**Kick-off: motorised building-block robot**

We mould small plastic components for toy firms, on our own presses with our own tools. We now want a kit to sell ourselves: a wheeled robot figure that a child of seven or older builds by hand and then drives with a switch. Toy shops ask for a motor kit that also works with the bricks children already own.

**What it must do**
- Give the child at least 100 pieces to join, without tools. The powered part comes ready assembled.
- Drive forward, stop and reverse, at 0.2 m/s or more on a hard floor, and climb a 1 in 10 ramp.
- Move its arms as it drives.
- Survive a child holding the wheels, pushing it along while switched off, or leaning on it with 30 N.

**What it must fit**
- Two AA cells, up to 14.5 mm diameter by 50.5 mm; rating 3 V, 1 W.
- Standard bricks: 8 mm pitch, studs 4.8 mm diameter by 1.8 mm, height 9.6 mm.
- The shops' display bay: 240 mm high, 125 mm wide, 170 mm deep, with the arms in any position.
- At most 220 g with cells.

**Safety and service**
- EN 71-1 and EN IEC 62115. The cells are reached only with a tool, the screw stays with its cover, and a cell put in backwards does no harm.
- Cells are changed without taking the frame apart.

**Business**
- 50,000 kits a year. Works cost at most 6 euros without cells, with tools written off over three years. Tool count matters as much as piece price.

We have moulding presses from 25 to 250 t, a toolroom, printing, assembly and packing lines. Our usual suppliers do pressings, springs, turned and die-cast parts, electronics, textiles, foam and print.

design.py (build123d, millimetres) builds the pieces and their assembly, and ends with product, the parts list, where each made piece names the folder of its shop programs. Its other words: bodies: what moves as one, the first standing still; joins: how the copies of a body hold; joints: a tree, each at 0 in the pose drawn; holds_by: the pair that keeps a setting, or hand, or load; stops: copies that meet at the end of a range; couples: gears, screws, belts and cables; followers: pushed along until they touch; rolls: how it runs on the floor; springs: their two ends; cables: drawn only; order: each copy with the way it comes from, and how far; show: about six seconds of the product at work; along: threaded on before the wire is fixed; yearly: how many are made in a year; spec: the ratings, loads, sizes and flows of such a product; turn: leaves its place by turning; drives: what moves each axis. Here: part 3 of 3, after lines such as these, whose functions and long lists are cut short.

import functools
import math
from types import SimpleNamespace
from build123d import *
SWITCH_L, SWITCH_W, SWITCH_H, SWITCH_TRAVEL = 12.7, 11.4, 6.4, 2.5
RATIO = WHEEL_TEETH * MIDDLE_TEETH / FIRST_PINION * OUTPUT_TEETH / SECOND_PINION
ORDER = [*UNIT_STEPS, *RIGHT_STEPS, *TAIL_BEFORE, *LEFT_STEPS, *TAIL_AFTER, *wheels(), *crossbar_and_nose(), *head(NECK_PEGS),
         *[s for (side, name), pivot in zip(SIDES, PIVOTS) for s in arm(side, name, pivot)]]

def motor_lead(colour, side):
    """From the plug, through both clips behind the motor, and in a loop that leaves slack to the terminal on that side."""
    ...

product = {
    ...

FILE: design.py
    # Behind cells and fuse the motor gives 0.6 mN m at 0.5 A and 2 mN m stalled. The greased worm (48%), two spur stages and the journals make 92 : 1 at 40%.
    "drives": [{"joint": "axle", "by": ["Motor-1", "Motor shaft-1"], "rated": round(0.0006 * RATIO * 0.4, 3), "peak": round(0.002 * RATIO * 0.4, 3), "speed": round(9000 * 6 / RATIO), "brake": False}],
    "rolls": {"along": [1, 0, 0], "wheels": [["axle", "Tyre-1"], ["axle", "Tyre-2"], ["right tail wheel", "Tail wheel-1"], ["left tail wheel", "Tail wheel-2"]], "driven_by": "axle"},
    # Supply: two AA cells in series through the bridge, 3 V; 0.25 A running, 1.3 A stalled until the fuse trips, 2.4 A for an instant on reversing.
    # On the board: plus contact, resettable fuse (0.5 A hold), switch (4 A); minus contact, switch. Crossed tracks reverse the poles.
    # Motor: from the board's socket (3 A) by the red and the blue lead. The switch's middle position is the stop.
    "cables": [motor_lead("red", -1), motor_lead("blue", 1)],
    "order": ORDER,  # to change the cells, the hat lifts off its two pins and the nose slides clear of the lid's screw
    "show": [
        {"move": {"right eye": 90, "left eye": -90, "nose.turn": 6}, "seconds": 0.8},
        {"move": {"slider": SWITCH_TRAVEL, "nose.turn": 0}, "seconds": 0.4},
        {"move": {"axle": 1080}, "seconds": 1.8, "steady": True},
        {"move": {"slider": 0}, "seconds": 0.3},
        {"move": {"slider": -SWITCH_TRAVEL}, "seconds": 0.3},
        {"move": {"axle": 0}, "seconds": 1.8, "steady": True},
        {"move": {"slider": 0, "right eye": 0, "left eye": 0}, "seconds": 0.8},
    ],
    "spec": {"grams": 190, "volts": 3, "watts": 1},
}
